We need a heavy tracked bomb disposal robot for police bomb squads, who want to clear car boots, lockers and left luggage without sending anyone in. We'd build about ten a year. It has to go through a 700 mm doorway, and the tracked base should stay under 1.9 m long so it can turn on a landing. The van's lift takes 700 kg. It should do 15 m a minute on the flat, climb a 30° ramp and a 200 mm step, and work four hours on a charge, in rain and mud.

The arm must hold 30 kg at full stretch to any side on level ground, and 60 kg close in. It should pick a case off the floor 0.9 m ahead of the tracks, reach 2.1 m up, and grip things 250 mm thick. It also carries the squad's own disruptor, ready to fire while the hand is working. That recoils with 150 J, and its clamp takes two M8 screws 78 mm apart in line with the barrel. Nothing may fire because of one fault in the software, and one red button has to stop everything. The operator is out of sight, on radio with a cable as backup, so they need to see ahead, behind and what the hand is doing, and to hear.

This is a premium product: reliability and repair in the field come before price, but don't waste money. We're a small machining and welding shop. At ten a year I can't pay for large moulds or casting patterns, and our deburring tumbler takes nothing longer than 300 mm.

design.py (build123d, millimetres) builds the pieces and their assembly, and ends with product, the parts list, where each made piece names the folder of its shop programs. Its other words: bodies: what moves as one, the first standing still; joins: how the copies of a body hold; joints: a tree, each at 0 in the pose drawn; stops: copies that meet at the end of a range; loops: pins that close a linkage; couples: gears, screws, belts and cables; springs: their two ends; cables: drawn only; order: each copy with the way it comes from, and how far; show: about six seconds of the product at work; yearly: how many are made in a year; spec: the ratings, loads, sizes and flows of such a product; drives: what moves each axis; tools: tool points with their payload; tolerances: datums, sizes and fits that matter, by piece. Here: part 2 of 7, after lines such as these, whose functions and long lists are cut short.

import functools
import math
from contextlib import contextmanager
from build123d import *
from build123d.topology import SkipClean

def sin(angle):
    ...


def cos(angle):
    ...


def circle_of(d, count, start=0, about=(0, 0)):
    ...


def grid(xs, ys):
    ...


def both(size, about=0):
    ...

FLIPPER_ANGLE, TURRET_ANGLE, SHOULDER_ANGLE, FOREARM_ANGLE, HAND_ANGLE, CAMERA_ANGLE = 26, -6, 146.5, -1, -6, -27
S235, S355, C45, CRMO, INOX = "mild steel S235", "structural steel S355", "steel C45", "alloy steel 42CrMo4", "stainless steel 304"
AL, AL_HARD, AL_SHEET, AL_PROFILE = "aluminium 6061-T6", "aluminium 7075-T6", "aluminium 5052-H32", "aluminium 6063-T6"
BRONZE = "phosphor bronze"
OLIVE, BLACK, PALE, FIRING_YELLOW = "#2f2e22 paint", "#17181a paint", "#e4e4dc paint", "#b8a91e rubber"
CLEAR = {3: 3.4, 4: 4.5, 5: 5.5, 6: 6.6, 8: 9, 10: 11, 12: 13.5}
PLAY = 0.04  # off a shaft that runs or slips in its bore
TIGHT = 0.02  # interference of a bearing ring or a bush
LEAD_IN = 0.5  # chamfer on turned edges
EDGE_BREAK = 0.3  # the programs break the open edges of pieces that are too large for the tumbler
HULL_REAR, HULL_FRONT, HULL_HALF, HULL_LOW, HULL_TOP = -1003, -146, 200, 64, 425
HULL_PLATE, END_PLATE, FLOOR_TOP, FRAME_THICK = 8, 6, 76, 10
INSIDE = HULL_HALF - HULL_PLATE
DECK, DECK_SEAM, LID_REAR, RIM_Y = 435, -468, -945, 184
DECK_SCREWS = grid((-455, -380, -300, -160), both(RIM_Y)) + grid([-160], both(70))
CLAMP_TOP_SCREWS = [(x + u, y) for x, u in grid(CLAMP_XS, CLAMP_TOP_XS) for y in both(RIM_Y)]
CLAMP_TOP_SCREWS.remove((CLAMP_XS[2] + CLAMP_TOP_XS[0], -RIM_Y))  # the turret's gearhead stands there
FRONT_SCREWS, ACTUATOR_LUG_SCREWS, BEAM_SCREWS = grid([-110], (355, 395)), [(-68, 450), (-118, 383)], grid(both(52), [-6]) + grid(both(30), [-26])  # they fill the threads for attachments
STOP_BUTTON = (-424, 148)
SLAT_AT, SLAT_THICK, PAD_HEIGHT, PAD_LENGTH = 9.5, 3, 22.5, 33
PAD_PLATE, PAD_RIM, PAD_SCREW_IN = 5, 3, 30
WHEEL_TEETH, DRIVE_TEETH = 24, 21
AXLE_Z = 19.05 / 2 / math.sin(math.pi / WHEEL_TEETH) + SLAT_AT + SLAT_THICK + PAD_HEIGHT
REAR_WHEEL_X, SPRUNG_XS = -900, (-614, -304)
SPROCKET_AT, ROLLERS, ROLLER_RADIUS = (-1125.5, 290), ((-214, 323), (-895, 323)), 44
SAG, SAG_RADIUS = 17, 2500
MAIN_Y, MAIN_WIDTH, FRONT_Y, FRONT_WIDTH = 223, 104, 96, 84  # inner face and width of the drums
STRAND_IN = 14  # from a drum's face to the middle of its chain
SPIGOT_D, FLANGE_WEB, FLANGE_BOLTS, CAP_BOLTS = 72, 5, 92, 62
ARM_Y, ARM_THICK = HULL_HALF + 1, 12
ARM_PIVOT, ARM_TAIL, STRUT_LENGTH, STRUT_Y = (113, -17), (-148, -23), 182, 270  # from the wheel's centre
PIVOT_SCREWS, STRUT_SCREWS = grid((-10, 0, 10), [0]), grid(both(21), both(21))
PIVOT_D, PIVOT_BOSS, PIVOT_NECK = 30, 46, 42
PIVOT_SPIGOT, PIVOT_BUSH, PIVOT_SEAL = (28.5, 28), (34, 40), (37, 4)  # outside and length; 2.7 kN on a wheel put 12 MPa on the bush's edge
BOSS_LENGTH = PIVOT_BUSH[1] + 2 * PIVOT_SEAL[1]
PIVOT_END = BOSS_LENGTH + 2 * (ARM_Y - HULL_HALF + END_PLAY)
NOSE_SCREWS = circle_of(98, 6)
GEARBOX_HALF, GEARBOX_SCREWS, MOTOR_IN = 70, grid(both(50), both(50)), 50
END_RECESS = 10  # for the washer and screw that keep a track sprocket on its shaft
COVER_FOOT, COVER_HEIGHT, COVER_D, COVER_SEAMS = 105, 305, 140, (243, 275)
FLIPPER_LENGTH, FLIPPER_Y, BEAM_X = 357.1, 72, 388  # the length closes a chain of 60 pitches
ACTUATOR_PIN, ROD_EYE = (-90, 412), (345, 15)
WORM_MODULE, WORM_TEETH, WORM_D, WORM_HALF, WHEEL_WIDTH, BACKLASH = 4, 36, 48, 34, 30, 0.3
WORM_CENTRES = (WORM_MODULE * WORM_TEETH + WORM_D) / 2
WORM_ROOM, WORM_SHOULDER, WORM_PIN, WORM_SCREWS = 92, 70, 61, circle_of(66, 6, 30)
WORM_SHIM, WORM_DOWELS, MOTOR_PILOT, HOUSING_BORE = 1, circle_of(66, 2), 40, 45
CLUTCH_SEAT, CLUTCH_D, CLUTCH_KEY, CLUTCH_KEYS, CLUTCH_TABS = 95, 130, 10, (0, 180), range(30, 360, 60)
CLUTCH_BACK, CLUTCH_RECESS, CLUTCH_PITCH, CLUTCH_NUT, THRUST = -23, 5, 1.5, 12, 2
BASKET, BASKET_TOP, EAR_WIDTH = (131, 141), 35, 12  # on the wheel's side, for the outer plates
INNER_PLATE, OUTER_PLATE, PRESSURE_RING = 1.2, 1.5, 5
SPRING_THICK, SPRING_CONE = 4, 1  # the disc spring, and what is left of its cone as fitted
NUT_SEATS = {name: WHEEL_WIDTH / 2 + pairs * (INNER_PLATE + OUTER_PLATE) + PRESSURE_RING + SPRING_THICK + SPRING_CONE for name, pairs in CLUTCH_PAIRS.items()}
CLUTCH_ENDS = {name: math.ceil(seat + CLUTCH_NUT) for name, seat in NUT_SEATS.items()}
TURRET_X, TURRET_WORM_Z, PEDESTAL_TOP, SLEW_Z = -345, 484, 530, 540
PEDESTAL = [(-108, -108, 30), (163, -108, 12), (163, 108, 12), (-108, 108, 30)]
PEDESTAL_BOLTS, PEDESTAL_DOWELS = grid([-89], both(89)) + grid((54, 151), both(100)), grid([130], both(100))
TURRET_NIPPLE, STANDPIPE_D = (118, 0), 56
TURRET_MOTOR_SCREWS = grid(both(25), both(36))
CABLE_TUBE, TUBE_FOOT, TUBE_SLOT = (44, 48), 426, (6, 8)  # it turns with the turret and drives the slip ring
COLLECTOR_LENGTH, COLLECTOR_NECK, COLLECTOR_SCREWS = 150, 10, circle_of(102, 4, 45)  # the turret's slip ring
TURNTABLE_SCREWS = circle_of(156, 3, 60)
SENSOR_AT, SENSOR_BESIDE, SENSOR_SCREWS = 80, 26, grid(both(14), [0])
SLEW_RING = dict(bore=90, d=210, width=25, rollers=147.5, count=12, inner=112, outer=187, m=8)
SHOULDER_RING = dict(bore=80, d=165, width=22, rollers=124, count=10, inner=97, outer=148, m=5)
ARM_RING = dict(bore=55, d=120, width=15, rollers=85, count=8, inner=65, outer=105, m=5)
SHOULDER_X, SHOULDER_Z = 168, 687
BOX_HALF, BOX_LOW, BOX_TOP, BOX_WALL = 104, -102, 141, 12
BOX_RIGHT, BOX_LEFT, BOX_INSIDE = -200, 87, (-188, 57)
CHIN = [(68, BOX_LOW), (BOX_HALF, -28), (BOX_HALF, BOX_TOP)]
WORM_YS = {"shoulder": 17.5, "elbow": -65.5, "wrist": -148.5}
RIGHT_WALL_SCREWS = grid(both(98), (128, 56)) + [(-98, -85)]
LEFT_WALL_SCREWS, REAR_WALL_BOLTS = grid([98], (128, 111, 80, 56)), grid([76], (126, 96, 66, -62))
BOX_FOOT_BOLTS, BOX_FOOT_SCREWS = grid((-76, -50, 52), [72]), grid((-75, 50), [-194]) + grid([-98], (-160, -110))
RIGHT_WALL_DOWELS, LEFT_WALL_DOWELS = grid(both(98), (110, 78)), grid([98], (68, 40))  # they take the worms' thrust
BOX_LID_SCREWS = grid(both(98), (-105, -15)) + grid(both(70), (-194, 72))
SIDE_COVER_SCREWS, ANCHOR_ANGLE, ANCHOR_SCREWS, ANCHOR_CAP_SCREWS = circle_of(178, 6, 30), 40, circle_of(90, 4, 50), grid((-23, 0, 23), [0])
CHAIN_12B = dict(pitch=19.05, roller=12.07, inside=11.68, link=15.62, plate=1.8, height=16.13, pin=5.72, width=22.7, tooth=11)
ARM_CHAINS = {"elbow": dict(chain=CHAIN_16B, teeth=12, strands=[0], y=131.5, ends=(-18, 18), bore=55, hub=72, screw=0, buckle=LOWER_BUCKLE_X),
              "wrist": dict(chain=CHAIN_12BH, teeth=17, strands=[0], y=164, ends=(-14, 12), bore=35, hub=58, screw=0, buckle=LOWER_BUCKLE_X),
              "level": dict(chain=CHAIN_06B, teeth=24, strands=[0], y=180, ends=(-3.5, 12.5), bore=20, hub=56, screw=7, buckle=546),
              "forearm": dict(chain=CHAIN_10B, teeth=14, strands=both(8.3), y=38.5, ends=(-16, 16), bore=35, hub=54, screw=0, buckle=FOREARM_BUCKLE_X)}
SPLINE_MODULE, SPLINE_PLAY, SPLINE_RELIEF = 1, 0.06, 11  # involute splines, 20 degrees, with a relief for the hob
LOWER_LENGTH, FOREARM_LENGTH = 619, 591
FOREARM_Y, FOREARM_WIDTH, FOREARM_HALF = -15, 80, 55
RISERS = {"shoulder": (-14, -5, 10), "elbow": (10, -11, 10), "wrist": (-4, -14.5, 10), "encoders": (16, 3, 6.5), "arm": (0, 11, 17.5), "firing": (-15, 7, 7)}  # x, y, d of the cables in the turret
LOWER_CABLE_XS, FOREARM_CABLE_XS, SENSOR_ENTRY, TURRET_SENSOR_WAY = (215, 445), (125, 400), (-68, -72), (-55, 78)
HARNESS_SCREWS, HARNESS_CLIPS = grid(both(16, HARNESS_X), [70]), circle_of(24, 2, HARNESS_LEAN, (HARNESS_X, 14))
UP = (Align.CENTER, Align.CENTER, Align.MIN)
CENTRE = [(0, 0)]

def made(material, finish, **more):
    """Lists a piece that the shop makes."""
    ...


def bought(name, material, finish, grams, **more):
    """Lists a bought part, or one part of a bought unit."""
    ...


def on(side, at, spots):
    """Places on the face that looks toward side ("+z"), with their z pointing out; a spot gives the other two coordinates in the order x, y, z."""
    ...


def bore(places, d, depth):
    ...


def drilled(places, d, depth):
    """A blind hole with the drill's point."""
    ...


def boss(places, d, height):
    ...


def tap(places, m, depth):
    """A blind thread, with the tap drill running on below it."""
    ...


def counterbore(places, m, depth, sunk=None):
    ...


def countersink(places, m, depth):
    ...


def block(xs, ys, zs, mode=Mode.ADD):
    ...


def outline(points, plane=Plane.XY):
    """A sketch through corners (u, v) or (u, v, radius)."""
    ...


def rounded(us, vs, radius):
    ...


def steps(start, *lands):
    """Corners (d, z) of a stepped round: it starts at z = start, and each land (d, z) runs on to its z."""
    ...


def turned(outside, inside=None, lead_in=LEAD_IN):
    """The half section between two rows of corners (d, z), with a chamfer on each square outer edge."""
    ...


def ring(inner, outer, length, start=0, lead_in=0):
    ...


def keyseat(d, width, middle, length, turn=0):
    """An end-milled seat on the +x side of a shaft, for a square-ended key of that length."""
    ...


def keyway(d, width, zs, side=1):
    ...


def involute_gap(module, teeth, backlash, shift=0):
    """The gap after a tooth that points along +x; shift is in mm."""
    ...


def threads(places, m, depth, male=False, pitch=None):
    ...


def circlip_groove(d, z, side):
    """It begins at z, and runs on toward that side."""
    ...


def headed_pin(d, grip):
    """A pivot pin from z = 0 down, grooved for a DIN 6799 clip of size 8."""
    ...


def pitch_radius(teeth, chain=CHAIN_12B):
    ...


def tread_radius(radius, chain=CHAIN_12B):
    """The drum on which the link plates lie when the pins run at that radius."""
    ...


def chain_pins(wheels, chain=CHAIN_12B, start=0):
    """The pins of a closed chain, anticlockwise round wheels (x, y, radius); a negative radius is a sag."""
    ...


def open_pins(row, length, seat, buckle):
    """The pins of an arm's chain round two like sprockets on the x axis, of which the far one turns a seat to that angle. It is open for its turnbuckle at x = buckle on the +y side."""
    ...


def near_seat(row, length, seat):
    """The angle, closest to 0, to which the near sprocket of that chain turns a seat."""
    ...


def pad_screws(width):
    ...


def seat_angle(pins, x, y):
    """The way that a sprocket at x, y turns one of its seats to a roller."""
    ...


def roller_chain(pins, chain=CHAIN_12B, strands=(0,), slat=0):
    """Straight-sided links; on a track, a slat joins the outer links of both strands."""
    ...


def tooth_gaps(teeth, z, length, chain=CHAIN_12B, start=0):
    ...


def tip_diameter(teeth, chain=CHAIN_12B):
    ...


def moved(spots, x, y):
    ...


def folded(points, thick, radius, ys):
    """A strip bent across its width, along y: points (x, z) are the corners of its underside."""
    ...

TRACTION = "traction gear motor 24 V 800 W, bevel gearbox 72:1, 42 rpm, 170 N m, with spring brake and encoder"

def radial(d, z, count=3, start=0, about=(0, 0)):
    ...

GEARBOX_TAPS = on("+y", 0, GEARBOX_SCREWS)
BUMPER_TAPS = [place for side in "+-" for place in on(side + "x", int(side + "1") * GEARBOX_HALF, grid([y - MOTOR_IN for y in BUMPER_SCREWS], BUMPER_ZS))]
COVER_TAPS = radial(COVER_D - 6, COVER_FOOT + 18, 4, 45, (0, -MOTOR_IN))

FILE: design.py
@bought(TRACTION, "cast iron", BLACK, 21500, threads=threads(GEARBOX_TAPS, 10, 18) + threads(BUMPER_TAPS, 8, 16) + threads(COVER_TAPS, 5, 12))
def make_traction_motor():
    axis = [(0, -MOTOR_IN)]
    with BuildPart() as motor:
        extrude(outline(rounded(both(GEARBOX_HALF), (-108, COVER_FOOT - 10), 8), Plane.XZ), 2 * MOTOR_IN)
        boss(on("+y", 0, CENTRE), 69.6, 14)
        for d, start, end in ((COVER_D + 8, -10, 0), (COVER_D - 6.4, 0, 28), (120, 28, 225), (103, 225, 268), (58, 268, 286)):  # flange, spigot, motor, brake, encoder
            boss(on("+z", COVER_FOOT + start, axis), d, end - start)
        boss(on("-y", -2 * MOTOR_IN, [(0, 60)]), 26, 8)  # power and signal socket
        bore(on("+y", 14, CENTRE), 44.1, 60)
        bore(GEARBOX_TAPS, 10, 18)
        bore(BUMPER_TAPS, 8, 16)
        bore(COVER_TAPS, 5, 12)
    return motor.part


DRIVE_END, FRONT_END = MAIN_WIDTH + 8, MAIN_WIDTH + FLANGE_WEB
DRIVE_SEAT, FRONT_SEAT = DRIVE_END - END_RECESS, FRONT_END - END_RECESS


@bought(TRACTION, "steel", "steel", 1600, threads=threads([Pos(0, 0, DRIVE_SEAT - 0.5)], 10, 20))
def make_traction_shaft():
    """Along z from the sprocket's inner face."""
    with BuildPart() as shaft:
        revolve(turned(steps(INSIDE - MAIN_Y - 45.9, (44, 0), (35 - PLAY, DRIVE_SEAT - 0.5))), Axis.Z)
        keyseat(35, 10, MAIN_WIDTH / 2, 50)
        bore([Pos(0, 0, DRIVE_SEAT - 0.5)], 10, 20)
    return shaft.part


@made(AL_PROFILE, BLACK)
def make_motor_cover():
    with BuildPart() as cover:
        Cylinder(COVER_D / 2, COVER_HEIGHT, align=UP)
        Hole(COVER_D / 2 - 3)
        for z in COVER_SEAMS:
            revolve(turned(steps(z - 1, (COVER_D + 1, z + 1)), steps(z - 1, (COVER_D - 1.2, z + 1)), 0), Axis.Z, mode=Mode.SUBTRACT)
        chamfer(cover.edges().filter_by(GeomType.CIRCLE).group_by(SortBy.RADIUS)[-1], EDGE_BREAK)
        bore(radial(COVER_D, 18, 4, 45) + radial(COVER_D, COVER_HEIGHT - 8, 4, 45), CLEAR[5], 5)
    return cover.part


@made(AL, BLACK)
def make_motor_lid():
    with BuildPart() as lid:
        revolve(turned(steps(-15, (COVER_D - 6.4, 0), (COVER_D, 3)) + [(COVER_D - 6, 6)], steps(-15, (112, 0), (0, 6))), Axis.Z)
        bore(radial(COVER_D - 6, -8, 4, 45), 5, 13)
    return lid.part


# ---- Tracks and wheels: z points outward from a drum's inner face ----

WHEEL_RADIUS, DRIVE_RADIUS = pitch_radius(WHEEL_TEETH), pitch_radius(DRIVE_TEETH)
MAIN_PINS = chain_pins([(REAR_WHEEL_X, AXLE_Z, WHEEL_RADIUS), (0, AXLE_Z, WHEEL_RADIUS), (*ROLLERS[0], ROLLER_RADIUS),
                        ((ROLLERS[0][0] + ROLLERS[1][0]) / 2, ROLLERS[1][1] + ROLLER_RADIUS - SAG + SAG_RADIUS, -SAG_RADIUS), (*ROLLERS[1], ROLLER_RADIUS - 0.9), (*SPROCKET_AT, DRIVE_RADIUS)])
FRONT_WHEELS = [(0, 0, WHEEL_RADIUS), (FLIPPER_LENGTH, 0, DRIVE_RADIUS)]
FRONT_LAG = seat_angle(MAIN_PINS, 0, AXLE_Z) - seat_angle(chain_pins(FRONT_WHEELS), 0, 0) - FLIPPER_ANGLE  # both sprockets of a half shaft are keyed alike
FRONT_PINS = chain_pins(FRONT_WHEELS, start=FRONT_LAG * WHEEL_TEETH / 360 % 1)


@bought(f"slat conveyor roller chain, two strands 12B-1, {len(MAIN_PINS)} pitches", "steel", "grey steel", 13500)
def make_main_chain():
    return roller_chain(MAIN_PINS, strands=both(MAIN_WIDTH / 2 - STRAND_IN), slat=MAIN_WIDTH - 4)


@bought(f"slat conveyor roller chain, two strands 12B-1, {len(FRONT_PINS)} pitches", "steel", "grey steel", 4700)
def make_front_chain():
    return roller_chain(FRONT_PINS, strands=both(FRONT_WIDTH / 2 - STRAND_IN), slat=FRONT_WIDTH - 4)


PAD_SECTION = [(side * u, -v) for side in (1, -1) for u, v in ((PAD_LENGTH / 2, 0), (PAD_LENGTH / 2 - 1, PAD_HEIGHT - 4), (PAD_LENGTH / 2 - 4.5, PAD_HEIGHT))[::side]]


def pad_plate_outline(width):
    return rounded(both(PAD_LENGTH / 2 - PAD_RIM), both(width / 2 - PAD_RIM), 3)


def pad_plate(width):
    with BuildPart() as plate:
        extrude(outline(pad_plate_outline(width)), PAD_PLATE)
        bore(on("+z", PAD_PLATE, pad_screws(width)), 6, PAD_PLATE)
    return plate.part


@made(S355, "zinc steel")
def make_main_pad_plate():
    return pad_plate(MAIN_WIDTH - 4)


@made(S355, "zinc steel")
def make_front_pad_plate():
    return pad_plate(FRONT_WIDTH - 4)


def track_pad(width):
    """The rubber is vulcanised on to a steel plate, which two screws hold to the slat."""
    with BuildPart() as pad:
        extrude(outline(PAD_SECTION), width / 2, both=True)
        extrude(outline([(0, -width / 2), (0, width / 2), (-PAD_HEIGHT, width / 2 - 1), (-PAD_HEIGHT, 1 - width / 2)], Plane.YZ), PAD_LENGTH, both=True, mode=Mode.INTERSECT)  # draft
        extrude(outline(pad_plate_outline(width), Plane.XZ), PAD_PLATE, mode=Mode.SUBTRACT)
        bore(on("+y", -PAD_PLATE, pad_screws(width)), 6, 2)  # left by the mould's pins
    return pad.part


@made("rubber NR", "black rubber")
def make_main_pad():
    return track_pad(MAIN_WIDTH - 4)


@made("rubber NR", "black rubber")
def make_front_pad():
    return track_pad(FRONT_WIDTH - 4)


def spool(width, teeth, toothed):
    """Lands of a drum from z = 0 to its width: a tread under each strand, with or without teeth, and a waist."""
    tread, half = 2 * tread_radius(pitch_radius(teeth)), CHAIN_12B["tooth"] / 2
    rim = lambda z: [(tread, z - half), (tip_diameter(teeth), z + half)] * toothed
    return [*rim(STRAND_IN), (tread, 2 * STRAND_IN), (96, width - 2 * STRAND_IN), *rim(width - STRAND_IN), (tread, width)]


def flange_taps(width, cap=True):
    tap(on("+z", width, circle_of(FLANGE_BOLTS, 4)) + on("-z", 0, circle_of(FLANGE_BOLTS, 4)), 8, 14)
    if cap:
        tap(on("+z", width + FLANGE_WEB, circle_of(CAP_BOLTS, 3, 15)), 5, 11)


def idle_drum(width, teeth):
    with BuildPart() as drum:
        revolve(turned(steps(-FLANGE_WEB, (SPIGOT_D - 0.1, 0), *spool(width, teeth, False), (SPIGOT_D - 0.1, width + FLANGE_WEB)),
                       steps(-FLANGE_WEB, (52 - TIGHT, 10), (46, width - 25.2), (52 - TIGHT, width + FLANGE_WEB))), Axis.Z)  # seats of two 6205 bearings; the spacer sets the outer one
        flange_taps(width)
    return drum.part


@made(AL_HARD, BLACK)
def make_road_drum():
    return idle_drum(MAIN_WIDTH, WHEEL_TEETH)


@made(AL_HARD, BLACK)
def make_tip_drum():
    return idle_drum(FRONT_WIDTH, DRIVE_TEETH)


def twin_sprocket(outside, width, teeth, *bores):
    ends = (outside[0][1], outside[-1][1])
    revolve(turned(outside, steps(ends[0], *bores)), Axis.Z)
    tooth_gaps(teeth, 0, width)
    keyway(35, 10, ends)
    bore(on("+x", 48, [(0, width / 2)]), 8, 30)


@made(C45, "grey steel")
def make_drive_sprocket():
    with BuildPart() as sprocket:
        twin_sprocket(steps(0, *spool(MAIN_WIDTH, DRIVE_TEETH, True), (58, DRIVE_END)), MAIN_WIDTH, DRIVE_TEETH, (35, DRIVE_SEAT), (47, DRIVE_END))
        tap(on("+z", MAIN_WIDTH, circle_of(78, 6)), 8, 14)  # for a puller
    return sprocket.part


@made(AL_HARD, BLACK)
def make_front_sprocket():
    with BuildPart() as sprocket:
        twin_sprocket(steps(-14, (46, -FLANGE_WEB), (SPIGOT_D - 0.1, 0), *spool(MAIN_WIDTH, WHEEL_TEETH, True), (SPIGOT_D - 0.1, FRONT_END)), MAIN_WIDTH, WHEEL_TEETH,
                      (38, -10), (35, FRONT_SEAT), (47, FRONT_END))
        flange_taps(MAIN_WIDTH)
    return sprocket.part


@made(AL_HARD, BLACK)
def make_flipper_sprocket():
    with BuildPart() as sprocket:
        twin_sprocket(steps(-FLANGE_WEB, (SPIGOT_D - 0.1, 0), *spool(FRONT_WIDTH, WHEEL_TEETH, True), (SPIGOT_D - 0.1, FRONT_WIDTH + FLANGE_WEB), (46, FRONT_WIDTH + 7)), FRONT_WIDTH, WHEEL_TEETH,
                      (35, FRONT_WIDTH + 7))
        flange_taps(FRONT_WIDTH, cap=False)
    return sprocket.part


def guide_flange(d):
    with BuildPart() as flange:
        revolve(turned([(d - 4, 0), (d, 2), (d, 6), (d - 4, 8)], [(SPIGOT_D, 0), (SPIGOT_D, FLANGE_WEB), (110, FLANGE_WEB), (114, 7), (d - 14, 7), (d - 12, 8)]), Axis.Z)
        bore(on("+z", FLANGE_WEB, circle_of(FLANGE_BOLTS, 4)), CLEAR[8], FLANGE_WEB)
    return flange.part


@made(AL, OLIVE)
def make_wheel_flange():
    return guide_flange(180)


@made(AL, OLIVE)
def make_tip_flange():
    return guide_flange(162)


@made(AL_SHEET, BLACK)
def make_hub_cap():
    with BuildPart() as cap:
        Cylinder(38, 3, align=UP)
        bore(on("+z", 3, circle_of(CAP_BOLTS, 3, 15)), CLEAR[5], 3)
    return cap.part


@made("acetal (POM)", "black plastic")
def make_return_roller():
    with BuildPart() as roller:
        revolve(turned(steps(-8, (118, 0), (2 * tread_radius(ROLLER_RADIUS), MAIN_WIDTH), (118, MAIN_WIDTH + 8)), steps(-8, (52 - 2 * TIGHT, 10), (46, MAIN_WIDTH - 15.2), (52 - 2 * TIGHT, MAIN_WIDTH + 8))), Axis.Z)
    return roller.part


def stub_axle(spigot, stand, journal):
    """z = 0 is the face that it is screwed to, and stand the distance to the drum. The journal is g6, and ends short so that the washer clamps the inner rings."""
    end = stand - FLANGE_WEB + journal - 0.5
    with BuildPart() as axle:
        revolve(turned(steps(-spigot, (19.8, 0), (44, stand - 7), (31, stand - FLANGE_WEB), (25 - TIGHT / 2, end))), Axis.Z)
        tap(on("-z", -spigot, CENTRE), 12, 26)
        tap(on("+z", end, CENTRE), 10, 20)
    return axle.part


@made(C45, "zinc steel")
def make_rear_axle():
    return stub_axle(7, MAIN_Y - HULL_HALF, MAIN_WIDTH - 5)


@made(C45, "zinc steel")
def make_roller_axle():
    return stub_axle(7, MAIN_Y - HULL_HALF, MAIN_WIDTH + 5)


@made(C45, "zinc steel")
def make_sprung_axle():
    return stub_axle(2.5, MAIN_Y - ARM_Y - ARM_THICK, MAIN_WIDTH - 5)


@made(C45, "zinc steel")
def make_tip_axle():
    return stub_axle(7, FRONT_Y - FLIPPER_Y - ARM_THICK, FRONT_WIDTH - 5)


def bearing_spacer(journal):
    """Between the inner rings of two 6205 bearings."""
    return ring(25.4, 31, journal - 30, lead_in=LEAD_IN)


@made(S355, "steel")
def make_road_drum_spacer():
    return bearing_spacer(MAIN_WIDTH - 5)


@made(S355, "steel")
def make_tip_drum_spacer():
    return bearing_spacer(FRONT_WIDTH - 5)


@made(S355, "steel")
def make_return_roller_spacer():
    return bearing_spacer(MAIN_WIDTH + 5)


@made(S355, OLIVE)
def make_right_swing_arm():
    (pivot_x, pivot_y), (tail_x, tail_y) = ARM_PIVOT, ARM_TAIL
    with BuildPart() as arm:
        extrude(outline([(tail_x - 18, tail_y - 18, 15), (pivot_x + 28, pivot_y - 29, 24), (pivot_x + 28, pivot_y + 25, 24), (0, 32, 60), (tail_x - 18, tail_y + 14, 15)]), ARM_THICK)
        bore(on("+z", ARM_THICK, [ARM_PIVOT]), PIVOT_NECK, ARM_THICK)
        bore(on("+z", ARM_THICK, [(0, 0), ARM_TAIL]), 20, 3)
        countersink(on("-z", 0, [(0, 0), ARM_TAIL]), 12, ARM_THICK)
    return arm.part


@made(S355, OLIVE)
def make_left_swing_arm():
    with BuildPart() as arm:
        mirror(make_right_swing_arm(), Plane.XZ)
    return arm.part


@made(S355, OLIVE)
def make_arm_boss():
    """Welded into a swing arm; it holds a long bush between two lip seals."""
    (seal, deep), (seat, length) = PIVOT_SEAL, PIVOT_BUSH
    with BuildPart() as sleeve:
        revolve(turned(steps(0, (PIVOT_NECK - 0.1, ARM_THICK), (PIVOT_BOSS, BOSS_LENGTH)), steps(0, (seal, deep), (seat, deep + length), (seal, BOSS_LENGTH))), Axis.Z)
    return sleeve.part


@made(S355, OLIVE)
def make_arm_pivot():
    """Its spigot passes through the hull's side, and is welded to side and floor from within."""
    with BuildPart() as pivot:
        revolve(turned(steps(-PIVOT_SPIGOT[1], (PIVOT_SPIGOT[0] - 0.1, 0), (PIVOT_D - PLAY, PIVOT_END))), Axis.Z)
        tap(on("+z", PIVOT_END, PIVOT_SCREWS), 5, 11)
    return pivot.part


@made(S355, "blackened steel")
def make_pivot_cap():
    with BuildPart() as cap:
        Cylinder(PIVOT_BOSS / 2, 4, align=UP)
        bore(on("+z", 4, PIVOT_SCREWS), CLEAR[5], 4)
    return cap.part


@bought(f"shaft sealing ring G {PIVOT_D} x {PIVOT_SEAL[0]} x {PIVOT_SEAL[1]}", "rubber NBR", "black rubber", 3)
def make_pivot_seal():
    return ring(PIVOT_D - PLAY, PIVOT_SEAL[0] + 2 * TIGHT, PIVOT_SEAL[1], lead_in=0.3)


@made(C45, OLIVE)
def make_strut_bracket():
    end = STRUT_Y - HULL_HALF + 10.2
    with BuildPart() as bracket:
        revolve(turned(steps(0, (78, STRUT_FLANGE), (30, end - 20.4), (14 - PLAY, end))), Axis.Z)
        bore(on("+z", STRUT_FLANGE, STRUT_SCREWS), CLEAR[8], STRUT_FLANGE)
        tap(on("+z", end, CENTRE), 8, 16)
    return bracket.part


@made(C45, "zinc steel")
def make_strut_post():
    end = STRUT_Y - ARM_Y - ARM_THICK + 10.2
    with BuildPart() as post:
        revolve(turned(steps(-2.5, (19.8, 0), (28, end - 20.4), (14 - PLAY, end))), Axis.Z)
        tap(on("-z", -2.5, CENTRE), 12, 26)
        tap(on("+z", end, CENTRE), 8, 16)
    return post.part


STRUT_FLANGE = 9  # its screws end inside the hull's wall
STRUT = "shrouded spring strut with damper, 30 N/mm, 182 mm between eyes under load, stroke 45"


@bought(STRUT, "steel", OLIVE, 650)
def make_strut_shroud():
    """The upper eye is the origin; the strut hangs along -y."""
    with BuildPart() as shroud:
        boss(on("-y", -16, CENTRE), 56, 100)
        fillet(shroud.edges().group_by(Axis.Y)[-1], 6)
        Cylinder(14, 20)
        block(both(9), (-17, 0), both(10))
        bore([Pos(0, 0, 10)], 14, 20)
        bore(on("-y", -116, CENTRE), 46.2, 95)
    return shroud.part


@bought(STRUT, "steel", OLIVE, 550)
def make_strut_body():
    with BuildPart() as body:
        boss(on("+y", 16 - STRUT_LENGTH, CENTRE), 46, 102)
        fillet(body.edges().group_by(Axis.Y)[0], 6)
        boss([Pos(0, -STRUT_LENGTH, -10)], 28, 20)
        block(both(9), (-STRUT_LENGTH, 17 - STRUT_LENGTH), both(10))
        bore([Pos(0, -STRUT_LENGTH, 10)], 14, 20)
    return body.part


# ---- Front axle and front tracks ----


@made(S355, OLIVE)
def make_nose_housing():
    with BuildPart() as housing:
        revolve(turned(steps(-HULL_PLATE, (81.7, 0), (114, 12)), steps(-HULL_PLATE, (72 - TIGHT, 9), (64, 12))), Axis.Z)  # seat of a 6207 bearing; the two shoulders shut the axle in
        counterbore(on("+z", 12, NOSE_SCREWS), 6, 12)
    return housing.part


@made(CRMO, "steel")
def make_half_shaft():
    """The end screw clamps the front sprocket and the bearing's inner ring against the collar."""
    end = MAIN_Y + FRONT_SEAT - 0.5
    with BuildPart() as shaft:
        revolve(turned(steps(2, (35 - PLAY, INSIDE - 3), (43, INSIDE), (35 + TIGHT, HULL_HALF + 9), (35 - PLAY, end))), Axis.Z)
        tap(on("+z", end, CENTRE), 10, 20)
        keyseat(35, 10, FRONT_Y + FRONT_WIDTH / 2, 50)
        keyseat(35, 10, MAIN_Y + MAIN_WIDTH / 2, 50)
    return shaft.part


@bought("shim ring DIN988 35 x 45 x 2", "spring steel", "steel", 10)
def make_shim_ring():  # picked to suit the welded hull's width
    return ring(35.1, 45, 2)


TUBE_HALF = FRONT_Y - FLANGE_WEB - 0.3


@made(S355, OLIVE)
def make_pivot_tube():
    seat = FLIPPER_Y + ARM_THICK
    with BuildPart() as tube:
        revolve(turned(steps(-TUBE_HALF, (48, -seat), (59.7, seat), (48, TUBE_HALF)), steps(-TUBE_HALF, (39, TUBE_HALF))), Axis.Z)
    return tube.part


@made(S355, OLIVE)
def make_flipper_arm():
    with BuildPart() as arm:
        extrude(outline([(-46, -45, 44), (BEAM_X, -38), (BEAM_X, 38), (-46, 45, 44)]), ARM_THICK)
        Hole(30)
        with BuildSketch():  # the tip wheel is drawn forward in this slot to tension the track
            with Locations((FLIPPER_LENGTH, 0)):
                SlotCenterToCenter(10, 20)
        extrude(amount=ARM_THICK, mode=Mode.SUBTRACT)
    return arm.part


@made(S355, OLIVE)
def make_flipper_beam():
    with BuildPart() as beam:
        extrude(outline(rounded(both(FLIPPER_Y + ARM_THICK), both(38), 3)), ARM_THICK)
        bore(on("+z", ARM_THICK, BEAM_SCREWS), 8, ARM_THICK)
    return beam.part


@made(S355, OLIVE)
def make_rod_lug():
    with BuildPart() as lug:
        extrude(outline([(ROD_EYE[0] - 17, ROD_EYE[1] - 17, 15), (BEAM_X, -20), (BEAM_X, 32), (ROD_EYE[0] - 17, ROD_EYE[1] + 17, 15)]), HULL_PLATE)
        bore(on("+z", HULL_PLATE, [ROD_EYE]), 12.2, HULL_PLATE)
    return lug.part


ACTUATOR = "electric linear actuator with two-stage telescopic lead screw, 24 V, 10000 N, 20 mm/s, 325 closed, stroke 2 x 125, self-locking, with end switches and potentiometer"


def actuator_span(angle):
    """From the hull's pin to the rod's, with the front tracks raised by angle."""
    return Vector(*ROD_EYE).rotate(Axis.Z, angle) + Vector(0, AXLE_Z) - Vector(*ACTUATOR_PIN)


@bought(ACTUATOR, "aluminium", BLACK, 5100)
def make_actuator_housing():
    with BuildPart() as housing:
        extrude(outline(rounded((-40, 70), both(35), 8), Plane.YZ.offset(-26)), 278)
        boss(on("+y", 70, [(30, 0)]), 34, 32)  # socket
        Hole(6.1)
        bore(on("+x", 252, CENTRE), 48.2, 238)
    return housing.part


@bought(ACTUATOR, "steel", BLACK, 1100)
def make_actuator_sleeve():
    """The first stage; it runs out half as far as the rod."""
    with BuildPart() as sleeve:
        boss(on("-x", 298, CENTRE), 48, 230)
        bore(on("+x", 298, CENTRE), 30.2, 230)
    return sleeve.part


@bought(ACTUATOR, "stainless steel", "chrome", 1300)
def make_actuator_rod():
    eye = actuator_span(FLIPPER_ANGLE).length
    with BuildPart() as rod:
        boss(on("-x", eye + 15, CENTRE), 30, 325)
        chamfer(rod.edges().group_by(Axis.X)[-1], 2)
        for zs in ((10, 16), (-16, -10)):
            block((eye - 26, eye + 16), both(16), zs, Mode.SUBTRACT)
        bore([Pos(eye, 0, 15)], 12.2, 30)
    return rod.part


@made(CRMO, "zinc steel")
def make_actuator_pin():
    return headed_pin(12, 87.5)


@made(CRMO, "zinc steel")
def make_rod_pin():
    return headed_pin(12, 37.5)


# ---- Worm sets and slip clutches: z is the wheel's axis, from its middle ----


def worm_blank(module, d, half_length):
    """Corners (d, z). Both ends are chamfered at 30 degrees to below the root, so that the thread ends without a feather edge."""
    foot, tip = d - 2.5 * module - 1, d + 2 * module
    full = half_length - (tip - foot) / 2 * sin(30) / cos(30)
    return [(foot, -half_length), (tip, -full), (tip, full), (foot, half_length)]


def worm_thread(module, d, half_length):
    """Cuts a single right-hand start with 20 degree flanks; at z = 0 its groove lies on the +x side."""
    lead, root, tip = math.pi * module, d / 2 - 1.25 * module, d / 2 + module + 0.5
    wide = lambda r: lead / 4 + (r - d / 2) * math.tan(math.radians(20))
    section = outline([(root, -wide(root)), (tip, -wide(tip)), (tip, wide(tip)), (root, wide(root))], Plane.XZ)
    turn = Solid.sweep(section.face(), Wire([Edge.make_helix(lead, lead, d / 2)]), is_frenet=True)
    count = math.ceil(half_length / lead + 0.5)
    for k in range(-count, count):
        add(turn.moved(Pos(0, 0, k * lead)), mode=Mode.SUBTRACT)


def throated_gap(module, teeth, worm_d, z):
    """A wheel's tooth gap at z from its middle. Its hollow is a little flatter than the worm, which keeps the load off the wheel's edges."""
    hollow = worm_d / 2 + 1.75 * module
    return Pos(0, 0, z) * Rot(0, 0, math.degrees(2 * z / worm_d / teeth)) * involute_gap(module, teeth, BACKLASH, hollow - math.sqrt(hollow ** 2 - z ** 2))


def wheel_gap(module, teeth, worm_d, width):
    return Solid.make_loft([throated_gap(module, teeth, worm_d, k * (width + 0.4) / 4).outer_wire() for k in range(-2, 3)])


def wheel_teeth(module, teeth, worm_d, width):
    """Throated teeth that wrap the worm and touch it along a line; at z = 0 one points along +x."""
    pitch = module * teeth / 2
    gap = wheel_gap(module, teeth, worm_d, width)
    with BuildSketch(Plane.XZ) as blank:
        Rectangle(pitch + 1.5 * module, width, align=(Align.MIN, Align.CENTER))
        with Locations((pitch + worm_d / 2, 0)):
            Circle(worm_d / 2 - module, mode=Mode.SUBTRACT)
    revolve(blank.sketch, Axis.Z)
    add([Rot(0, 0, 360 * k / teeth) * gap for k in range(teeth)], mode=Mode.SUBTRACT)


@made(CRMO, "steel")
def make_worm():
    """Its thread is hardened and polished. Mesh and bearings are packed with polyglycol gear grease, with which the set gives about 45 per cent."""
    with BuildPart() as worm:
        revolve(Rot(0, 0, 45) * turned(worm_blank(WORM_MODULE, WORM_D, WORM_HALF)), Axis.Z)
        worm_thread(WORM_MODULE, WORM_D, WORM_HALF)
        revolve(turned(steps(-86, (25 + TIGHT, -WORM_SHOULDER), (33, WORM_SHOULDER), (25 + TIGHT, 86))), Axis.Z)  # seats of two 30205 bearings
        bore(on("-z", -86, CENTRE), 16, 38)
        bore(on("+x", 17, [(0, -WORM_PIN)]), 6 - TIGHT, 34)
    return worm.part


@made(BRONZE, "bronze")
def make_worm_wheel():
    """The slotted basket on its side drives the clutch's outer plates."""
    with BuildPart() as wheel:
        wheel_teeth(WORM_MODULE, WORM_TEETH, WORM_D, WHEEL_WIDTH)
        with BuildSketch(Plane.XY.offset(WHEEL_WIDTH / 2)) as basket:
            Circle(BASKET[1] / 2)
            Circle(BASKET[0] / 2, mode=Mode.SUBTRACT)
            with PolarLocations(BASKET[1] / 2, len(CLUTCH_TABS)):
                Rectangle(20, EAR_WIDTH, mode=Mode.SUBTRACT)
        extrude(basket.sketch, BASKET_TOP - WHEEL_WIDTH / 2)
        Hole(CLUTCH_SEAT / 2 + 0.05)
    return wheel.part


def clutch_thread(name):
    return threads([Pos(0, 0, CLUTCH_ENDS[name])], CLUTCH_SEAT, CLUTCH_ENDS[name] - NUT_SEATS[name], True, CLUTCH_PITCH)


def clutch_keyseats(d, middle):
    for turn in CLUTCH_KEYS:
        keyseat(d, 10, middle, 50, turn)


def clutch_hub(name, d, recess=0):
    """recess: room for the end of the next larger shaft and its thrust washer."""
    face, seat, end = WHEEL_WIDTH / 2, NUT_SEATS[name], CLUTCH_ENDS[name]
    with BuildPart() as hub:
        revolve(turned(steps(CLUTCH_BACK, (CLUTCH_D, -face), (CLUTCH_SEAT, seat - 3.15), (CLUTCH_SEAT - 2.3, seat), (CLUTCH_SEAT, end - 1)) + [(CLUTCH_SEAT - 2, end)],
                       steps(CLUTCH_BACK, *[(79, CLUTCH_BACK + recess)] * bool(recess), (d, end))), Axis.Z)  # M95 x 1.5
        for turn in CLUTCH_KEYS:
            keyway(d, 10, (CLUTCH_BACK, end), round(cos(turn)))
        for turn in CLUTCH_TABS:
            keyseat(CLUTCH_SEAT, 10, (face + end + 5) / 2, end + 5 - face, turn)
    return hub.part


@made(C45, "steel", threads=clutch_thread("turret"))
def make_turret_clutch_hub():
    return clutch_hub("turret", 75)


@made(C45, "steel", threads=clutch_thread("shoulder"))
def make_large_clutch_hub():
    return clutch_hub("shoulder", 75)


@made(C45, "steel", threads=clutch_thread("elbow"))
def make_elbow_clutch_hub():
    return clutch_hub("elbow", 55, CLUTCH_RECESS)


@made(C45, "steel", threads=clutch_thread("wrist"))
def make_wrist_clutch_hub():
    return clutch_hub("wrist", 35)


def tabbed_ring(thick):
    """Its tabs lie in the hub's slots."""
    with BuildPart() as plate:
        Cylinder(CLUTCH_D / 2, thick, align=UP)
        Hole(CLUTCH_SEAT / 2 + 0.25)
        with PolarLocations(CLUTCH_SEAT / 2, len(CLUTCH_TABS), CLUTCH_TABS[0]):
            Box(7.4, 9.8, thick, align=UP)
    return plate.part


@made("spring steel", "steel")
def make_inner_clutch_plate():
    return tabbed_ring(INNER_PLATE)


@made(BRONZE, "bronze")
def make_outer_clutch_plate():
    with BuildPart() as plate:
        Cylinder(CLUTCH_D / 2, OUTER_PLATE, align=UP)
        Hole(CLUTCH_SEAT / 2 + 0.25)
        with PolarLocations(CLUTCH_D / 2, len(CLUTCH_TABS)):
            Box(BASKET[1] - BASKET[0], EAR_WIDTH - 0.2, OUTER_PLATE, align=UP)
    return plate.part


@made(CRMO, "steel")
def make_pressure_ring():
    return tabbed_ring(PRESSURE_RING)


@bought(f"disc spring for torque limiters, 128 x 96 x {SPRING_THICK}, free height 6.9, 18 kN at {SPRING_THICK + SPRING_CONE}", "spring steel", "blackened steel", 176)
def make_disc_spring():
    top = SPRING_THICK + SPRING_CONE
    with BuildPart() as spring:
        revolve(outline([(48, SPRING_CONE), (62.5, 0), (64, 0), (64, SPRING_THICK), (49.5, top), (48, top)], Plane.XZ), Axis.Z)
    return spring.part


@bought("slotted nut DIN 70852 M95 x 1.5", "steel", "steel", 370, threads=threads([Pos(0, 0, CLUTCH_NUT)], CLUTCH_SEAT, CLUTCH_NUT, pitch=CLUTCH_PITCH))
def make_clutch_nut():
    with BuildPart() as nut:
        revolve(turned([(112, 0), (120, 1), (120, CLUTCH_NUT)], steps(0, (CLUTCH_SEAT, CLUTCH_NUT))), Axis.Z)
        with PolarLocations(60, 6):
            Box(8, 10, 40, mode=Mode.SUBTRACT)
    return nut.part


@bought("magnetic ring for an absolute encoder, 130 x 140 x 7", "steel and ferrite", "dark grey plastic", 90)
def make_encoder_ring():
    return ring(CLUTCH_D + 0.1, 140, 7)


READ_HEAD = "multi-turn absolute encoder read head with battery-free turn counter and two set end-of-travel outputs, 5 V"


def read_head(height):
    with BuildPart() as head:
        block(both(20), both(9), (0, 6))
        block(both(8), both(9), (0, height))
        bore(on("+z", 6, SENSOR_SCREWS), CLEAR[4], 6)
    return head.part


@bought(f"{READ_HEAD}, reading at its end", "aluminium", "blue plastic", 45)
def make_encoder_head():
    return read_head(31)


@bought(f"{READ_HEAD}, reading at its side", "aluminium", "blue plastic", 42)
def make_turret_encoder_head():
    """It ends 3 above the worm wheel."""
    return read_head(28)


@made(AL_HARD, "aluminium")
def make_worm_housing():
    """z = 0 lies on the wall, under the shim."""
    with BuildPart() as housing:
        revolve(turned(steps(WORM_SHIM, (78, 22)), steps(WORM_SHIM, (HOUSING_BORE, 5.75), (52 - TIGHT, 22))), Axis.Z)  # seat of a 30205 bearing
        bore(on("+z", 22, WORM_SCREWS), 6, 22)
        bore(on("+z", 22, WORM_DOWELS), 6 - TIGHT, 22)
    return housing.part


@made(AL_HARD, "aluminium")
def make_motor_adapter():
    """Its spigot and the gearhead's share one bore in the wall."""
    with BuildPart() as adapter:
        revolve(turned(steps(-6, (MOTOR_PILOT - PLAY, 0), (78, 22)), steps(-6, (28, 3), (45, 5.75), (52 - TIGHT, 22))), Axis.Z)  # seat of a 30205 bearing
        bore(on("+z", 22, WORM_SCREWS), CLEAR[6], 22)
    return adapter.part


@made(INOX, "stainless steel")
def make_worm_shim():
    """Picked or lapped to leave the worm's bearings 0.02 to 0.08 of end play."""
    with BuildPart() as shim:
        Cylinder(39, WORM_SHIM, align=UP)
        Hole(HOUSING_BORE / 2 + 0.5)
        bore(on("+z", WORM_SHIM, WORM_SCREWS + WORM_DOWELS), CLEAR[6], WORM_SHIM)
    return shim.part


TAPER_BEARING = "taper roller bearing 30205, 25 x 52 x 16.25"


@bought(TAPER_BEARING, "bearing steel 100Cr6", "ground steel", 50)
def make_taper_bearing_cup():
    with BuildPart() as cup:
        revolve(turned(steps(0, (52, 13)), [(41, 0), (47.4, 13)]), Axis.Z)
    return cup.part


@bought(TAPER_BEARING, "bearing steel 100Cr6", "ground steel", 100)
def make_taper_bearing_cone():
    with BuildPart() as cone:  # the rollers are drawn as one band
        revolve(turned([(41.5, 1.25), (47.3, 13), (37, 14), (37, 16.25)], steps(1.25, (25, 16.25))), Axis.Z)
    return cone.part


# ---- Gearmotors of the arm: z runs back from the mounting face ----

ARM_MOTOR = "planetary gear motor 24 V 500 W, 63:1, 48 rpm, 75 N m, with spring brake and encoder"
TURRET_MOTOR = "angle gear motor 24 V 350 W, 42:1, 72 rpm, 35 N m, with spring brake and encoder"


def motor_shaft(reach):
    with BuildPart() as shaft:
        revolve(turned(steps(-reach - 9, (16 - PLAY, 30))), Axis.Z)
        bore(on("+x", 8, [(0, -reach)]), 6, 16)
    return shaft.part


def brake_end(place):
    """The bright end of a motor: brush caps, brake and encoder, with the terminal box on its +x side."""
    with BuildPart() as end:
        boss([place], 76, 62)
        with Locations(place * Pos(46, 0, 32)):
            Box(44, 52, 56)
        boss([place * spot for side in ("+y", "-y") for spot in on(side, 0, [(0, 30)])], 44, 41)
        boss([place * spot for spot in on("+z", 60, [(0, 0), (52, 0)]) + on("-z", 4, [(55, 0)])], 16, 6)
    return end.part


@bought(ARM_MOTOR, "steel", "aluminium", 1900, threads=threads(on("-z", 0, WORM_SCREWS), 6, 14))
def make_arm_gearhead():
    with BuildPart() as head:
        revolve(turned(steps(-4, (39.9, 0), (78, 14), (58, 88), (72, 108))), Axis.Z)
        bore(on("-z", -4, CENTRE), 16.1, 34.1)
        bore(on("-z", 0, WORM_SCREWS), 6, 14)
    return head.part

@bought(ARM_MOTOR, "steel", "#141c2a paint", 2100)
def make_arm_motor():
    return ring(0, 68, 108, 108)


@bought(ARM_MOTOR, "aluminium", "aluminium", 800)
def make_arm_motor_brake():
    return brake_end(Pos(0, 0, 216))


@bought(ARM_MOTOR, "steel", "steel", 130)
def make_arm_motor_shaft():
    return motor_shaft(BOX_HALF - WORM_PIN)


TURRET_MOTOR_AXIS = Location(Plane((-46, -152, 34), x_dir=(0, 1, 0), z_dir=(-1, 0, 0)))  # from the middle of the turret's worm


@bought(TURRET_MOTOR, "aluminium", "aluminium", 2000)
def make_turret_gearhead():
    """It hangs on the pedestal by its face, and its spigot is centred in the housing of the worm's bearing."""
    with BuildPart() as head:
        extrude(outline([(-46, -42, 36), (46, -42, 36), (46, 66, 5), (-46, 66, 5)], Plane.XZ.offset(108)), 80)
        boss(on("-y", -108, TURRET_MOTOR_SCREWS), 15, 80)
        boss(on("-y", -188, CENTRE), 76, 3)
        boss(on("-y", -188, CENTRE), 52, 6)
        boss([TURRET_MOTOR_AXIS], 60, 8)
        boss([TURRET_MOTOR_AXIS * Pos(0, 0, 8)], 80, 20)
        boss(on("+y", -108, CENTRE), HOUSING_BORE - TIGHT, 21)
        chamfer(head.edges().group_by(Axis.Y)[-1], LEAD_IN)
        counterbore(on("-y", -188, TURRET_MOTOR_SCREWS), 6, 80, 4)
        bore(on("+y", -87, CENTRE), 16.1, 55.1)
    return head.part


@bought(TURRET_MOTOR, "steel", "#141c2a paint", 2600)
def make_turret_motor():
    with BuildPart() as motor:
        boss([TURRET_MOTOR_AXIS * Pos(0, 0, 28)], 78, 150)
    return motor.part


@bought(TURRET_MOTOR, "aluminium", "aluminium", 800)
def make_turret_motor_brake():
    return brake_end(TURRET_MOTOR_AXIS * Pos(0, 0, 178))


@bought(TURRET_MOTOR, "steel", "steel", 140)
def make_turret_motor_shaft():
    return motor_shaft(112 - WORM_PIN)


# ---- Crossed roller rings ----


def ring_holes(size, which):
    return circle_of(size[which], size["count"], 180 / size["count"])


def ring_entry(size, grams, inner=False):
    tapped = {"threads": threads(on("+z", size["width"], ring_holes(size, "inner")), size["m"], size["width"])} if inner else {}
    return bought(f"bolted crossed roller bearing {size['bore']} x {size['d']} x {size['width']}", "bearing steel", "ground steel", grams, **tapped)


def crossed_roller(size, which):
    width, d, vee = size["width"], size["rollers"] + (0.5 if which == "outer" else 0), 0.28 * size["width"]
    race = [(d, 0), (d, width / 2 - vee), (d + 2 * vee, width / 2), (d, width / 2 + vee), (d, width)]
    with BuildPart() as half:
        if which == "outer":
            revolve(turned(steps(0, (size["d"], width)), race), Axis.Z)
            counterbore(on("+z", width, ring_holes(size, which)), size["m"], width)
        else:
            revolve(turned(race, steps(0, (size["bore"], width))), Axis.Z)
            bore(on("+z", width, ring_holes(size, which)), size["m"], width)
    return half.part


@ring_entry(SLEW_RING, 3041)
def make_slewing_bearing_outer():
    return crossed_roller(SLEW_RING, "outer")


@ring_entry(SLEW_RING, 1859, True)
def make_slewing_bearing_inner():
    return crossed_roller(SLEW_RING, "inner")


@ring_entry(SHOULDER_RING, 1479)
def make_shoulder_bearing_outer():
    return crossed_roller(SHOULDER_RING, "outer")


@ring_entry(SHOULDER_RING, 1121, True)
def make_shoulder_bearing_inner():
    return crossed_roller(SHOULDER_RING, "inner")


@ring_entry(ARM_RING, 631)
def make_arm_bearing_outer():
    return crossed_roller(ARM_RING, "outer")


@ring_entry(ARM_RING, 369, True)
def make_arm_bearing_inner():
    return crossed_roller(ARM_RING, "inner")


def face_seal(d, width):
    """It is stretched over a boss, and its lip runs on the bearing's outer ring at z = 0."""
    with BuildPart() as seal:
        revolve(turned([(d + 16, 0), (d + 16, 0.5), (d + 8, width)], [(d + 12, 0), (d - 0.1, 0.5), (d - 0.1, width)], 0), Axis.Z)
    return seal.part


@bought("axial lip seal 114 x 130 x 3", "rubber NBR", "black rubber", 8)
def make_shoulder_seal():
    return face_seal(114, 3)


@bought("axial lip seal 78 x 94 x 2", "rubber NBR", "black rubber", 4)
def make_arm_seal():
    return face_seal(78, 2)


# ---- Pedestal and turret ----

DECK_GLAND = (-430, -140)


COLLECTOR = "flanged slip ring 86 x 150, IP54, 6 ways of 40 A, 12 of 10 A and 54 of 2 A, with 2 video ways and a screened pair"


@bought(COLLECTOR, "aluminium", "aluminium", 1300)
def make_turret_slip_ring_stator():
    """It hangs under the deck."""
    with BuildPart() as stator:
        revolve(turned(steps(-COLLECTOR_LENGTH, (86, -5), (116, 0))), Axis.Z)
        bore([Pos()], CABLE_TUBE[0] - 0.5, 30.1)
        bore(on("+z", 0, COLLECTOR_SCREWS), CLEAR[5], 5)
    return stator.part


@bought(COLLECTOR, "aluminium", "aluminium", 500)
def make_turret_slip_ring_rotor():
    """Its cross pin lies loosely in the slots of the cable tube."""
    with BuildPart() as rotor:
        revolve(turned(steps(-30, (CABLE_TUBE[0] - 0.6, COLLECTOR_NECK))), Axis.Z)
        boss(on("+x", -CABLE_TUBE[1] / 2, [(0, TUBE_FOOT + TUBE_SLOT[1] / 2 - HULL_TOP)]), TUBE_SLOT[0] - 0.2, CABLE_TUBE[1])
    return rotor.part


@made(AL, "aluminium")
def make_cable_tube():
    """The cables rise in it and turn with it, so they neither twist nor touch the standpipe."""
    (inner, outer), collar = CABLE_TUBE, SLEW_Z + SLEW_RING["width"] + 5 - TUBE_FOOT
    with BuildPart() as tube:
        revolve(turned(steps(0, (outer - PLAY, collar), (outer + 4, collar + 2.5)), steps(0, (inner, collar + 2.5))), Axis.Z)
        block(both(outer), both(TUBE_SLOT[0] / 2), (0, TUBE_SLOT[1]), Mode.SUBTRACT)
    return tube.part


@made("foam", "black rubber")
def make_turret_plug():
    """Closed-cell EPDM; two of them shut the turret's bore against rain. Each hole grips one round cable."""
    with BuildPart() as stopper:  # a knife slit to each hole is left out
        Cylinder(31, 6, align=UP)
        for x, y, d in RISERS.values():
            bore([Pos(x, y, 6)], d - 0.4, 6)
    return stopper.part


@made(AL, "aluminium")
def make_standpipe():
    """It rises from the deck inside the turret's shaft, and keeps the worm's grease in the pedestal."""
    with BuildPart() as pipe:
        revolve(turned(steps(HULL_TOP - DECK, (STANDPIPE_D - 0.2, 0), (STANDPIPE_D + 2, 45)), steps(HULL_TOP - DECK, (STANDPIPE_D - 4, 45))), Axis.Z)
    return pipe.part


@made(S355, OLIVE)
def make_turret_deck():
    top = functools.partial(on, "+z", DECK - HULL_TOP)
    with BuildPart() as deck:
        extrude(outline(rounded((DECK_SEAM, HULL_FRONT), both(HULL_HALF - 1), 4)), DECK - HULL_TOP)
        countersink(top(DECK_SCREWS), 8, 10)
        bore(top([(TURRET_X, 0)]), STANDPIPE_D, 10)
        bore(top([spot for spot in CLAMP_TOP_SCREWS if spot[0] > DECK_SEAM]), 6, 10)
        bore(top(moved(PEDESTAL_BOLTS, TURRET_X, 0)), 8, 10)
        bore(top(moved(COLLECTOR_SCREWS, TURRET_X, 0)), 5, 10)
        bore(top(moved([TURRET_SENSOR_WAY], TURRET_X, 0)), 11, 10)
        bore(top([STOP_BUTTON]), 22, 10)  # M22 x 1.5
        bore(top([DECK_GLAND]), 20, 10)  # M20 x 1.5
    return deck.part


PEDESTAL_WORM = (WORM_CENTRES, TURRET_WORM_Z - DECK)
PEDESTAL_WORM_DOWELS = on("+y", 108, moved(WORM_DOWELS, *PEDESTAL_WORM)) + on("-y", -108, moved(WORM_DOWELS, *PEDESTAL_WORM))


@made(AL, BLACK)
def make_pedestal():
    height = PEDESTAL_TOP - DECK
    with BuildPart() as pedestal:
        extrude(outline(PEDESTAL), height)
        extrude(outline([(-92, -WORM_ROOM, 45), (150, -WORM_ROOM, 11), (150, WORM_ROOM, 11), (-92, WORM_ROOM, 45)]), height, mode=Mode.SUBTRACT)
        bore(on("+z", height, PEDESTAL_BOLTS), CLEAR[8], height)
        bore(on("+y", 108, moved(WORM_SCREWS, *PEDESTAL_WORM)), CLEAR[6], 16)
        countersink(on("-y", -108, moved(WORM_SCREWS, *PEDESTAL_WORM)), 6, 16)
        bore(on("-y", -108, [PEDESTAL_WORM]), HOUSING_BORE + 1, 16)
        bore(on("-y", -108, moved(TURRET_MOTOR_SCREWS, *PEDESTAL_WORM)), 6, 16)
        bore(PEDESTAL_WORM_DOWELS, 6 - TIGHT, 16)
        drilled(on("+z", height, PEDESTAL_DOWELS), 8 - TIGHT, 14)
    return pedestal.part


@made(AL_HARD, BLACK)
def make_pedestal_top():
    seat = SLEW_Z - PEDESTAL_TOP
    with BuildPart() as top:
        extrude(outline(PEDESTAL), seat + 2)
        bore([Pos(0, 0, seat + 2)], SLEW_RING["d"] + 0.05, 2)
        bore([Pos(0, 0, seat)], 172, 1)
        Hole(67)
        bore(on("+z", seat, ring_holes(SLEW_RING, "outer")), 8, seat)
        bore(on("+z", seat + 2, PEDESTAL_BOLTS), CLEAR[8], seat + 2)
        bore(on("+z", seat + 2, PEDESTAL_DOWELS), 8 - TIGHT, seat + 2)
        bore(on("+z", seat + 2, [TURRET_NIPPLE]), 6, seat + 2)
        bore(on("+z", seat, moved(SENSOR_SCREWS, 0, SENSOR_AT)), 4, seat)
    return top.part


@made(CRMO, "steel")
def make_turret_shaft():
    """z runs down from the middle of the worm wheel."""
    face, end = TURRET_WORM_Z - SLEW_Z, TURRET_WORM_Z - DECK - 1
    with BuildPart() as shaft:
        revolve(turned(steps(face - 5, (SLEW_RING["bore"] - PLAY, face), (130, face + 9), (82, CLUTCH_BACK), (75 - 2 * PLAY, end)), steps(face - 5, (60, end))), Axis.Z)
        circlip_groove(75, CLUTCH_ENDS["turret"], 1)
        bore(on("-z", face, ring_holes(SLEW_RING, "inner")), CLEAR[8], 9)
        clutch_keyseats(75, CLUTCH_KEY)
    return shaft.part


@made(AL, BLACK)
def make_turntable():
    """Its skirt forms a labyrinth round the slewing ring."""
    with BuildPart() as table:
        revolve(turned(steps(-14, (222, 5)), steps(-14, (214, 1), (136.1, 5))), Axis.Z)
        bore(on("+z", 5, TURNTABLE_SCREWS), 3, 4)
    return table.part


@made(AL_HARD, "aluminium")
def make_turret_spacer():
    with BuildPart() as spacer:
        revolve(turned(steps(-5, (SLEW_RING["bore"] - PLAY, 0), (136, 5)), steps(-5, (CABLE_TUBE[1], 5))), Axis.Z)
        bore(on("+z", 5, ring_holes(SLEW_RING, "inner")), CLEAR[8], 5)
    return spacer.part


# ---- Shoulder box: the origin is on the shoulder axis ----


@made(S355, BLACK)
def make_box_base():
    under = functools.partial(on, "-z", BOX_LOW - 15)
    with BuildPart() as base:
        extrude(outline([(-SHOULDER_X - 95, -62, 12), (-BOX_HALF - 20, -125, 20), (-BOX_HALF, BOX_RIGHT), (CHIN[0][0], BOX_RIGHT), (CHIN[0][0], BOX_LEFT), (-SHOULDER_X - 40, BOX_LEFT, 20), (-SHOULDER_X - 95, 62, 12)],
                        Plane.XY.offset(BOX_LOW - 15)), 15)
        bore(under([(-SHOULDER_X, 0)]), 60, 15)
        bore(under(moved(ring_holes(SLEW_RING, "inner"), -SHOULDER_X, 0)), CLEAR[8], 15)
        bore(under(moved(TURNTABLE_SCREWS, -SHOULDER_X, 0)), CLEAR[3], 15)
        countersink(under(BOX_FOOT_BOLTS), 10, 15)
        bore(under(BOX_FOOT_SCREWS), CLEAR[6], 15)
        bore(under(HARNESS_SCREWS), 5, 15)
        bore(under([(x, y + SENSOR_BESIDE) for y in WORM_YS.values() for x, _ in SENSOR_SCREWS]), 4, 15)
    return base.part


def box_side(y, thick, back=-BOX_HALF):
    extrude(outline([(back, BOX_LOW), CHIN[0], (*CHIN[1], 24 + BOX_WALL), CHIN[2], (back, BOX_TOP)], Plane.XZ.offset(-y - thick)), thick)
    tap(on("+z", BOX_TOP, [spot for spot in BOX_LID_SCREWS if y < spot[1] < y + thick]), 5, 12)


@made(AL, BLACK)
def make_box_left_wall():
    thick = BOX_LEFT - BOX_INSIDE[1]
    with BuildPart() as wall:
        box_side(BOX_INSIDE[1], thick, -WORM_ROOM)
        bore(on("+y", BOX_LEFT, CENTRE), SHOULDER_RING["d"] + 0.05, 20)
        bore(on("+y", BOX_LEFT, CENTRE), 134, thick)
        bore(on("+y", BOX_LEFT, ring_holes(SHOULDER_RING, "outer")), 5, thick)
        bore(on("+y", BOX_LEFT, LEFT_WALL_SCREWS), CLEAR[6], thick)
        bore(on("+y", BOX_LEFT, LEFT_WALL_DOWELS), 6 - TIGHT, thick)
        tap(on("-z", BOX_LOW, BOX_FOOT_BOLTS), 10, 22)
        tap(on("-x", -WORM_ROOM, REAR_WALL_BOLTS), 8, 15)
    return wall.part


@made(AL, BLACK)
def make_box_right_wall():
    with BuildPart() as wall:
        box_side(BOX_RIGHT, BOX_WALL)
        bore(on("-y", BOX_RIGHT, CENTRE), 158, BOX_WALL)
        bore(on("-y", BOX_RIGHT, SIDE_COVER_SCREWS), 8, BOX_WALL)
        bore(on("-y", BOX_RIGHT, RIGHT_WALL_SCREWS), CLEAR[6], BOX_WALL)
        bore(on("-y", BOX_RIGHT, RIGHT_WALL_DOWELS), 6 - TIGHT, BOX_WALL)
        tap(on("-z", BOX_LOW, BOX_FOOT_SCREWS[:2]), 6, 12)
    return wall.part


def wall_edge_taps(side):
    drilled(on("-y", BOX_INSIDE[0], [spot for spot in RIGHT_WALL_DOWELS if spot[0] * side > 0]), 6 - TIGHT, 14)
    tap(on("-y", BOX_INSIDE[0], [spot for spot in RIGHT_WALL_SCREWS if spot[0] * side > 0]), 6, 11)
    tap(on("+z", BOX_TOP, [spot for spot in BOX_LID_SCREWS[:4] if spot[0] * side > 0]), 5, 12)
    bore(on("+x" if side > 0 else "-x", side * BOX_HALF, [(y + v, WORM_CENTRES + u) for y in WORM_YS.values() for u, v in WORM_SCREWS]), CLEAR[6], BOX_WALL)


@made(AL, BLACK)
def make_box_rear_wall():
    with BuildPart() as wall:
        block((-BOX_HALF, -WORM_ROOM), (BOX_INSIDE[0], BOX_LEFT), (BOX_LOW, BOX_TOP))
        bore(on("-x", -BOX_HALF, REAR_WALL_BOLTS), CLEAR[8], BOX_WALL)
        wall_edge_taps(-1)
        bore(on("-x", -BOX_HALF, [SENSOR_ENTRY]), 20, BOX_WALL)  # M20 x 1.5
        bore(on("-x", -BOX_HALF, grid(WORM_YS.values(), [WORM_CENTRES])), MOTOR_PILOT, BOX_WALL)
        tap(on("-z", BOX_LOW, BOX_FOOT_SCREWS[2:]), 6, 12)
    return wall.part


BOX_FRONT = dict(points=CHIN, thick=BOX_WALL, radius=24, ys=BOX_INSIDE)


@made(AL_SHEET, BLACK)
def make_box_front_wall():
    with BuildPart() as wall:
        folded(**BOX_FRONT)
        wall_edge_taps(1)
        drilled(on("-x", WORM_ROOM, [(y + v, WORM_CENTRES + u) for y in WORM_YS.values() for u, v in WORM_DOWELS]), 6 - TIGHT, 7.5)
        tap(on("+y", BOX_INSIDE[1], LEFT_WALL_SCREWS), 6, 12)
        drilled(on("+y", BOX_INSIDE[1], LEFT_WALL_DOWELS), 6 - TIGHT, 14)
    return wall.part


@made(AL_SHEET, BLACK)
def make_box_lid():
    with BuildPart() as lid:
        extrude(outline(rounded(both(BOX_HALF + 1), (BOX_RIGHT - 1, BOX_LEFT), 3)), 6)
        bore(on("+z", 6, BOX_LID_SCREWS), CLEAR[5], 6)
        bore(on("+z", 6, grid([0], WORM_YS.values())), 6, 6)  # a grease nipple over each worm
    return lid.part


# Where each sprocket's set screw points: into the open socket of its hub, and at a roller of its chain
FOREARM_PINS = open_pins(ARM_CHAINS["forearm"], FOREARM_LENGTH, 180, FOREARM_LENGTH - ARM_CHAINS["forearm"]["buckle"])  # from the wrist
WRIST_KEY = FOREARM_ANGLE + 180 + near_seat(ARM_CHAINS["forearm"], FOREARM_LENGTH, 180)
ELBOW_KEYS = {"elbow": FOREARM_ANGLE, "wrist": FOREARM_ANGLE, "level": 0}
LOWER_PINS = {name: open_pins(ARM_CHAINS[name], LOWER_LENGTH, turn - SHOULDER_ANGLE, ARM_CHAINS[name]["buckle"]) for name, turn in ELBOW_KEYS.items()}
SHOULDER_KEYS = {name: SHOULDER_ANGLE + near_seat(ARM_CHAINS[name], LOWER_LENGTH, turn - SHOULDER_ANGLE) for name, turn in ELBOW_KEYS.items()}


@made(AL_SHEET, BLACK)
def make_side_cover():
    with BuildPart() as cover:
        Cylinder(99, 6, align=UP)
        Hole(20)
        bore(on("+z", 6, SIDE_COVER_SCREWS), CLEAR[8], 6)
        bore([Rot(0, 0, ANCHOR_ANGLE) * place for place in on("+z", 6, ANCHOR_SCREWS)], 6, 6)
    return cover.part


@made(AL_HARD, BLACK)
def make_rod_anchor():
    with BuildPart() as anchor:
        revolve(turned(steps(-8, (39.7, 0), (112, 6), (68, 14)), steps(-8, (20, 14))), Axis.Z)
        keyway(20, 6, (-8, 14))
        bore(on("+z", 6, ANCHOR_SCREWS), CLEAR[6], 6)
        tap(on("+z", 14, ANCHOR_CAP_SCREWS[::2]), 6, 9)
    return anchor.part


@made(AL_SHEET, BLACK)
def make_anchor_cap():
    with BuildPart() as cap:
        Cylinder(33, 3, align=UP)
        bore(on("+z", 3, ANCHOR_CAP_SCREWS), CLEAR[6], 3)
    return cap.part


# ---- Shafts of the arm: z is the turret's y ----

FOREARM_LEFT = FOREARM_Y + FOREARM_WIDTH
HUB_ENDS = {name: [row["y"] + end for end in row["ends"]] for name, row in ARM_CHAINS.items()}
SPLINES = {name: (HUB_ENDS[name][0] + SPLINE_RELIEF, HUB_ENDS[name][1]) for name in ("elbow", "wrist")}
SPLINES.update(idler=(HUB_ENDS["forearm"][0], HUB_ENDS["forearm"][1] - SPLINE_RELIEF), hand=HUB_ENDS["forearm"])
# Each of the three shafts in the box ends on a thrust washer, which lies on the next clutch hub or on the rod anchor: its y, bore and outside
THRUST_FACES = {"shoulder": (WORM_YS["elbow"] - CLUTCH_BACK - CLUTCH_RECESS, 55, 78), "elbow": (WORM_YS["wrist"] - CLUTCH_BACK, 35, 52), "wrist": (BOX_RIGHT + 2, 20, 35)}
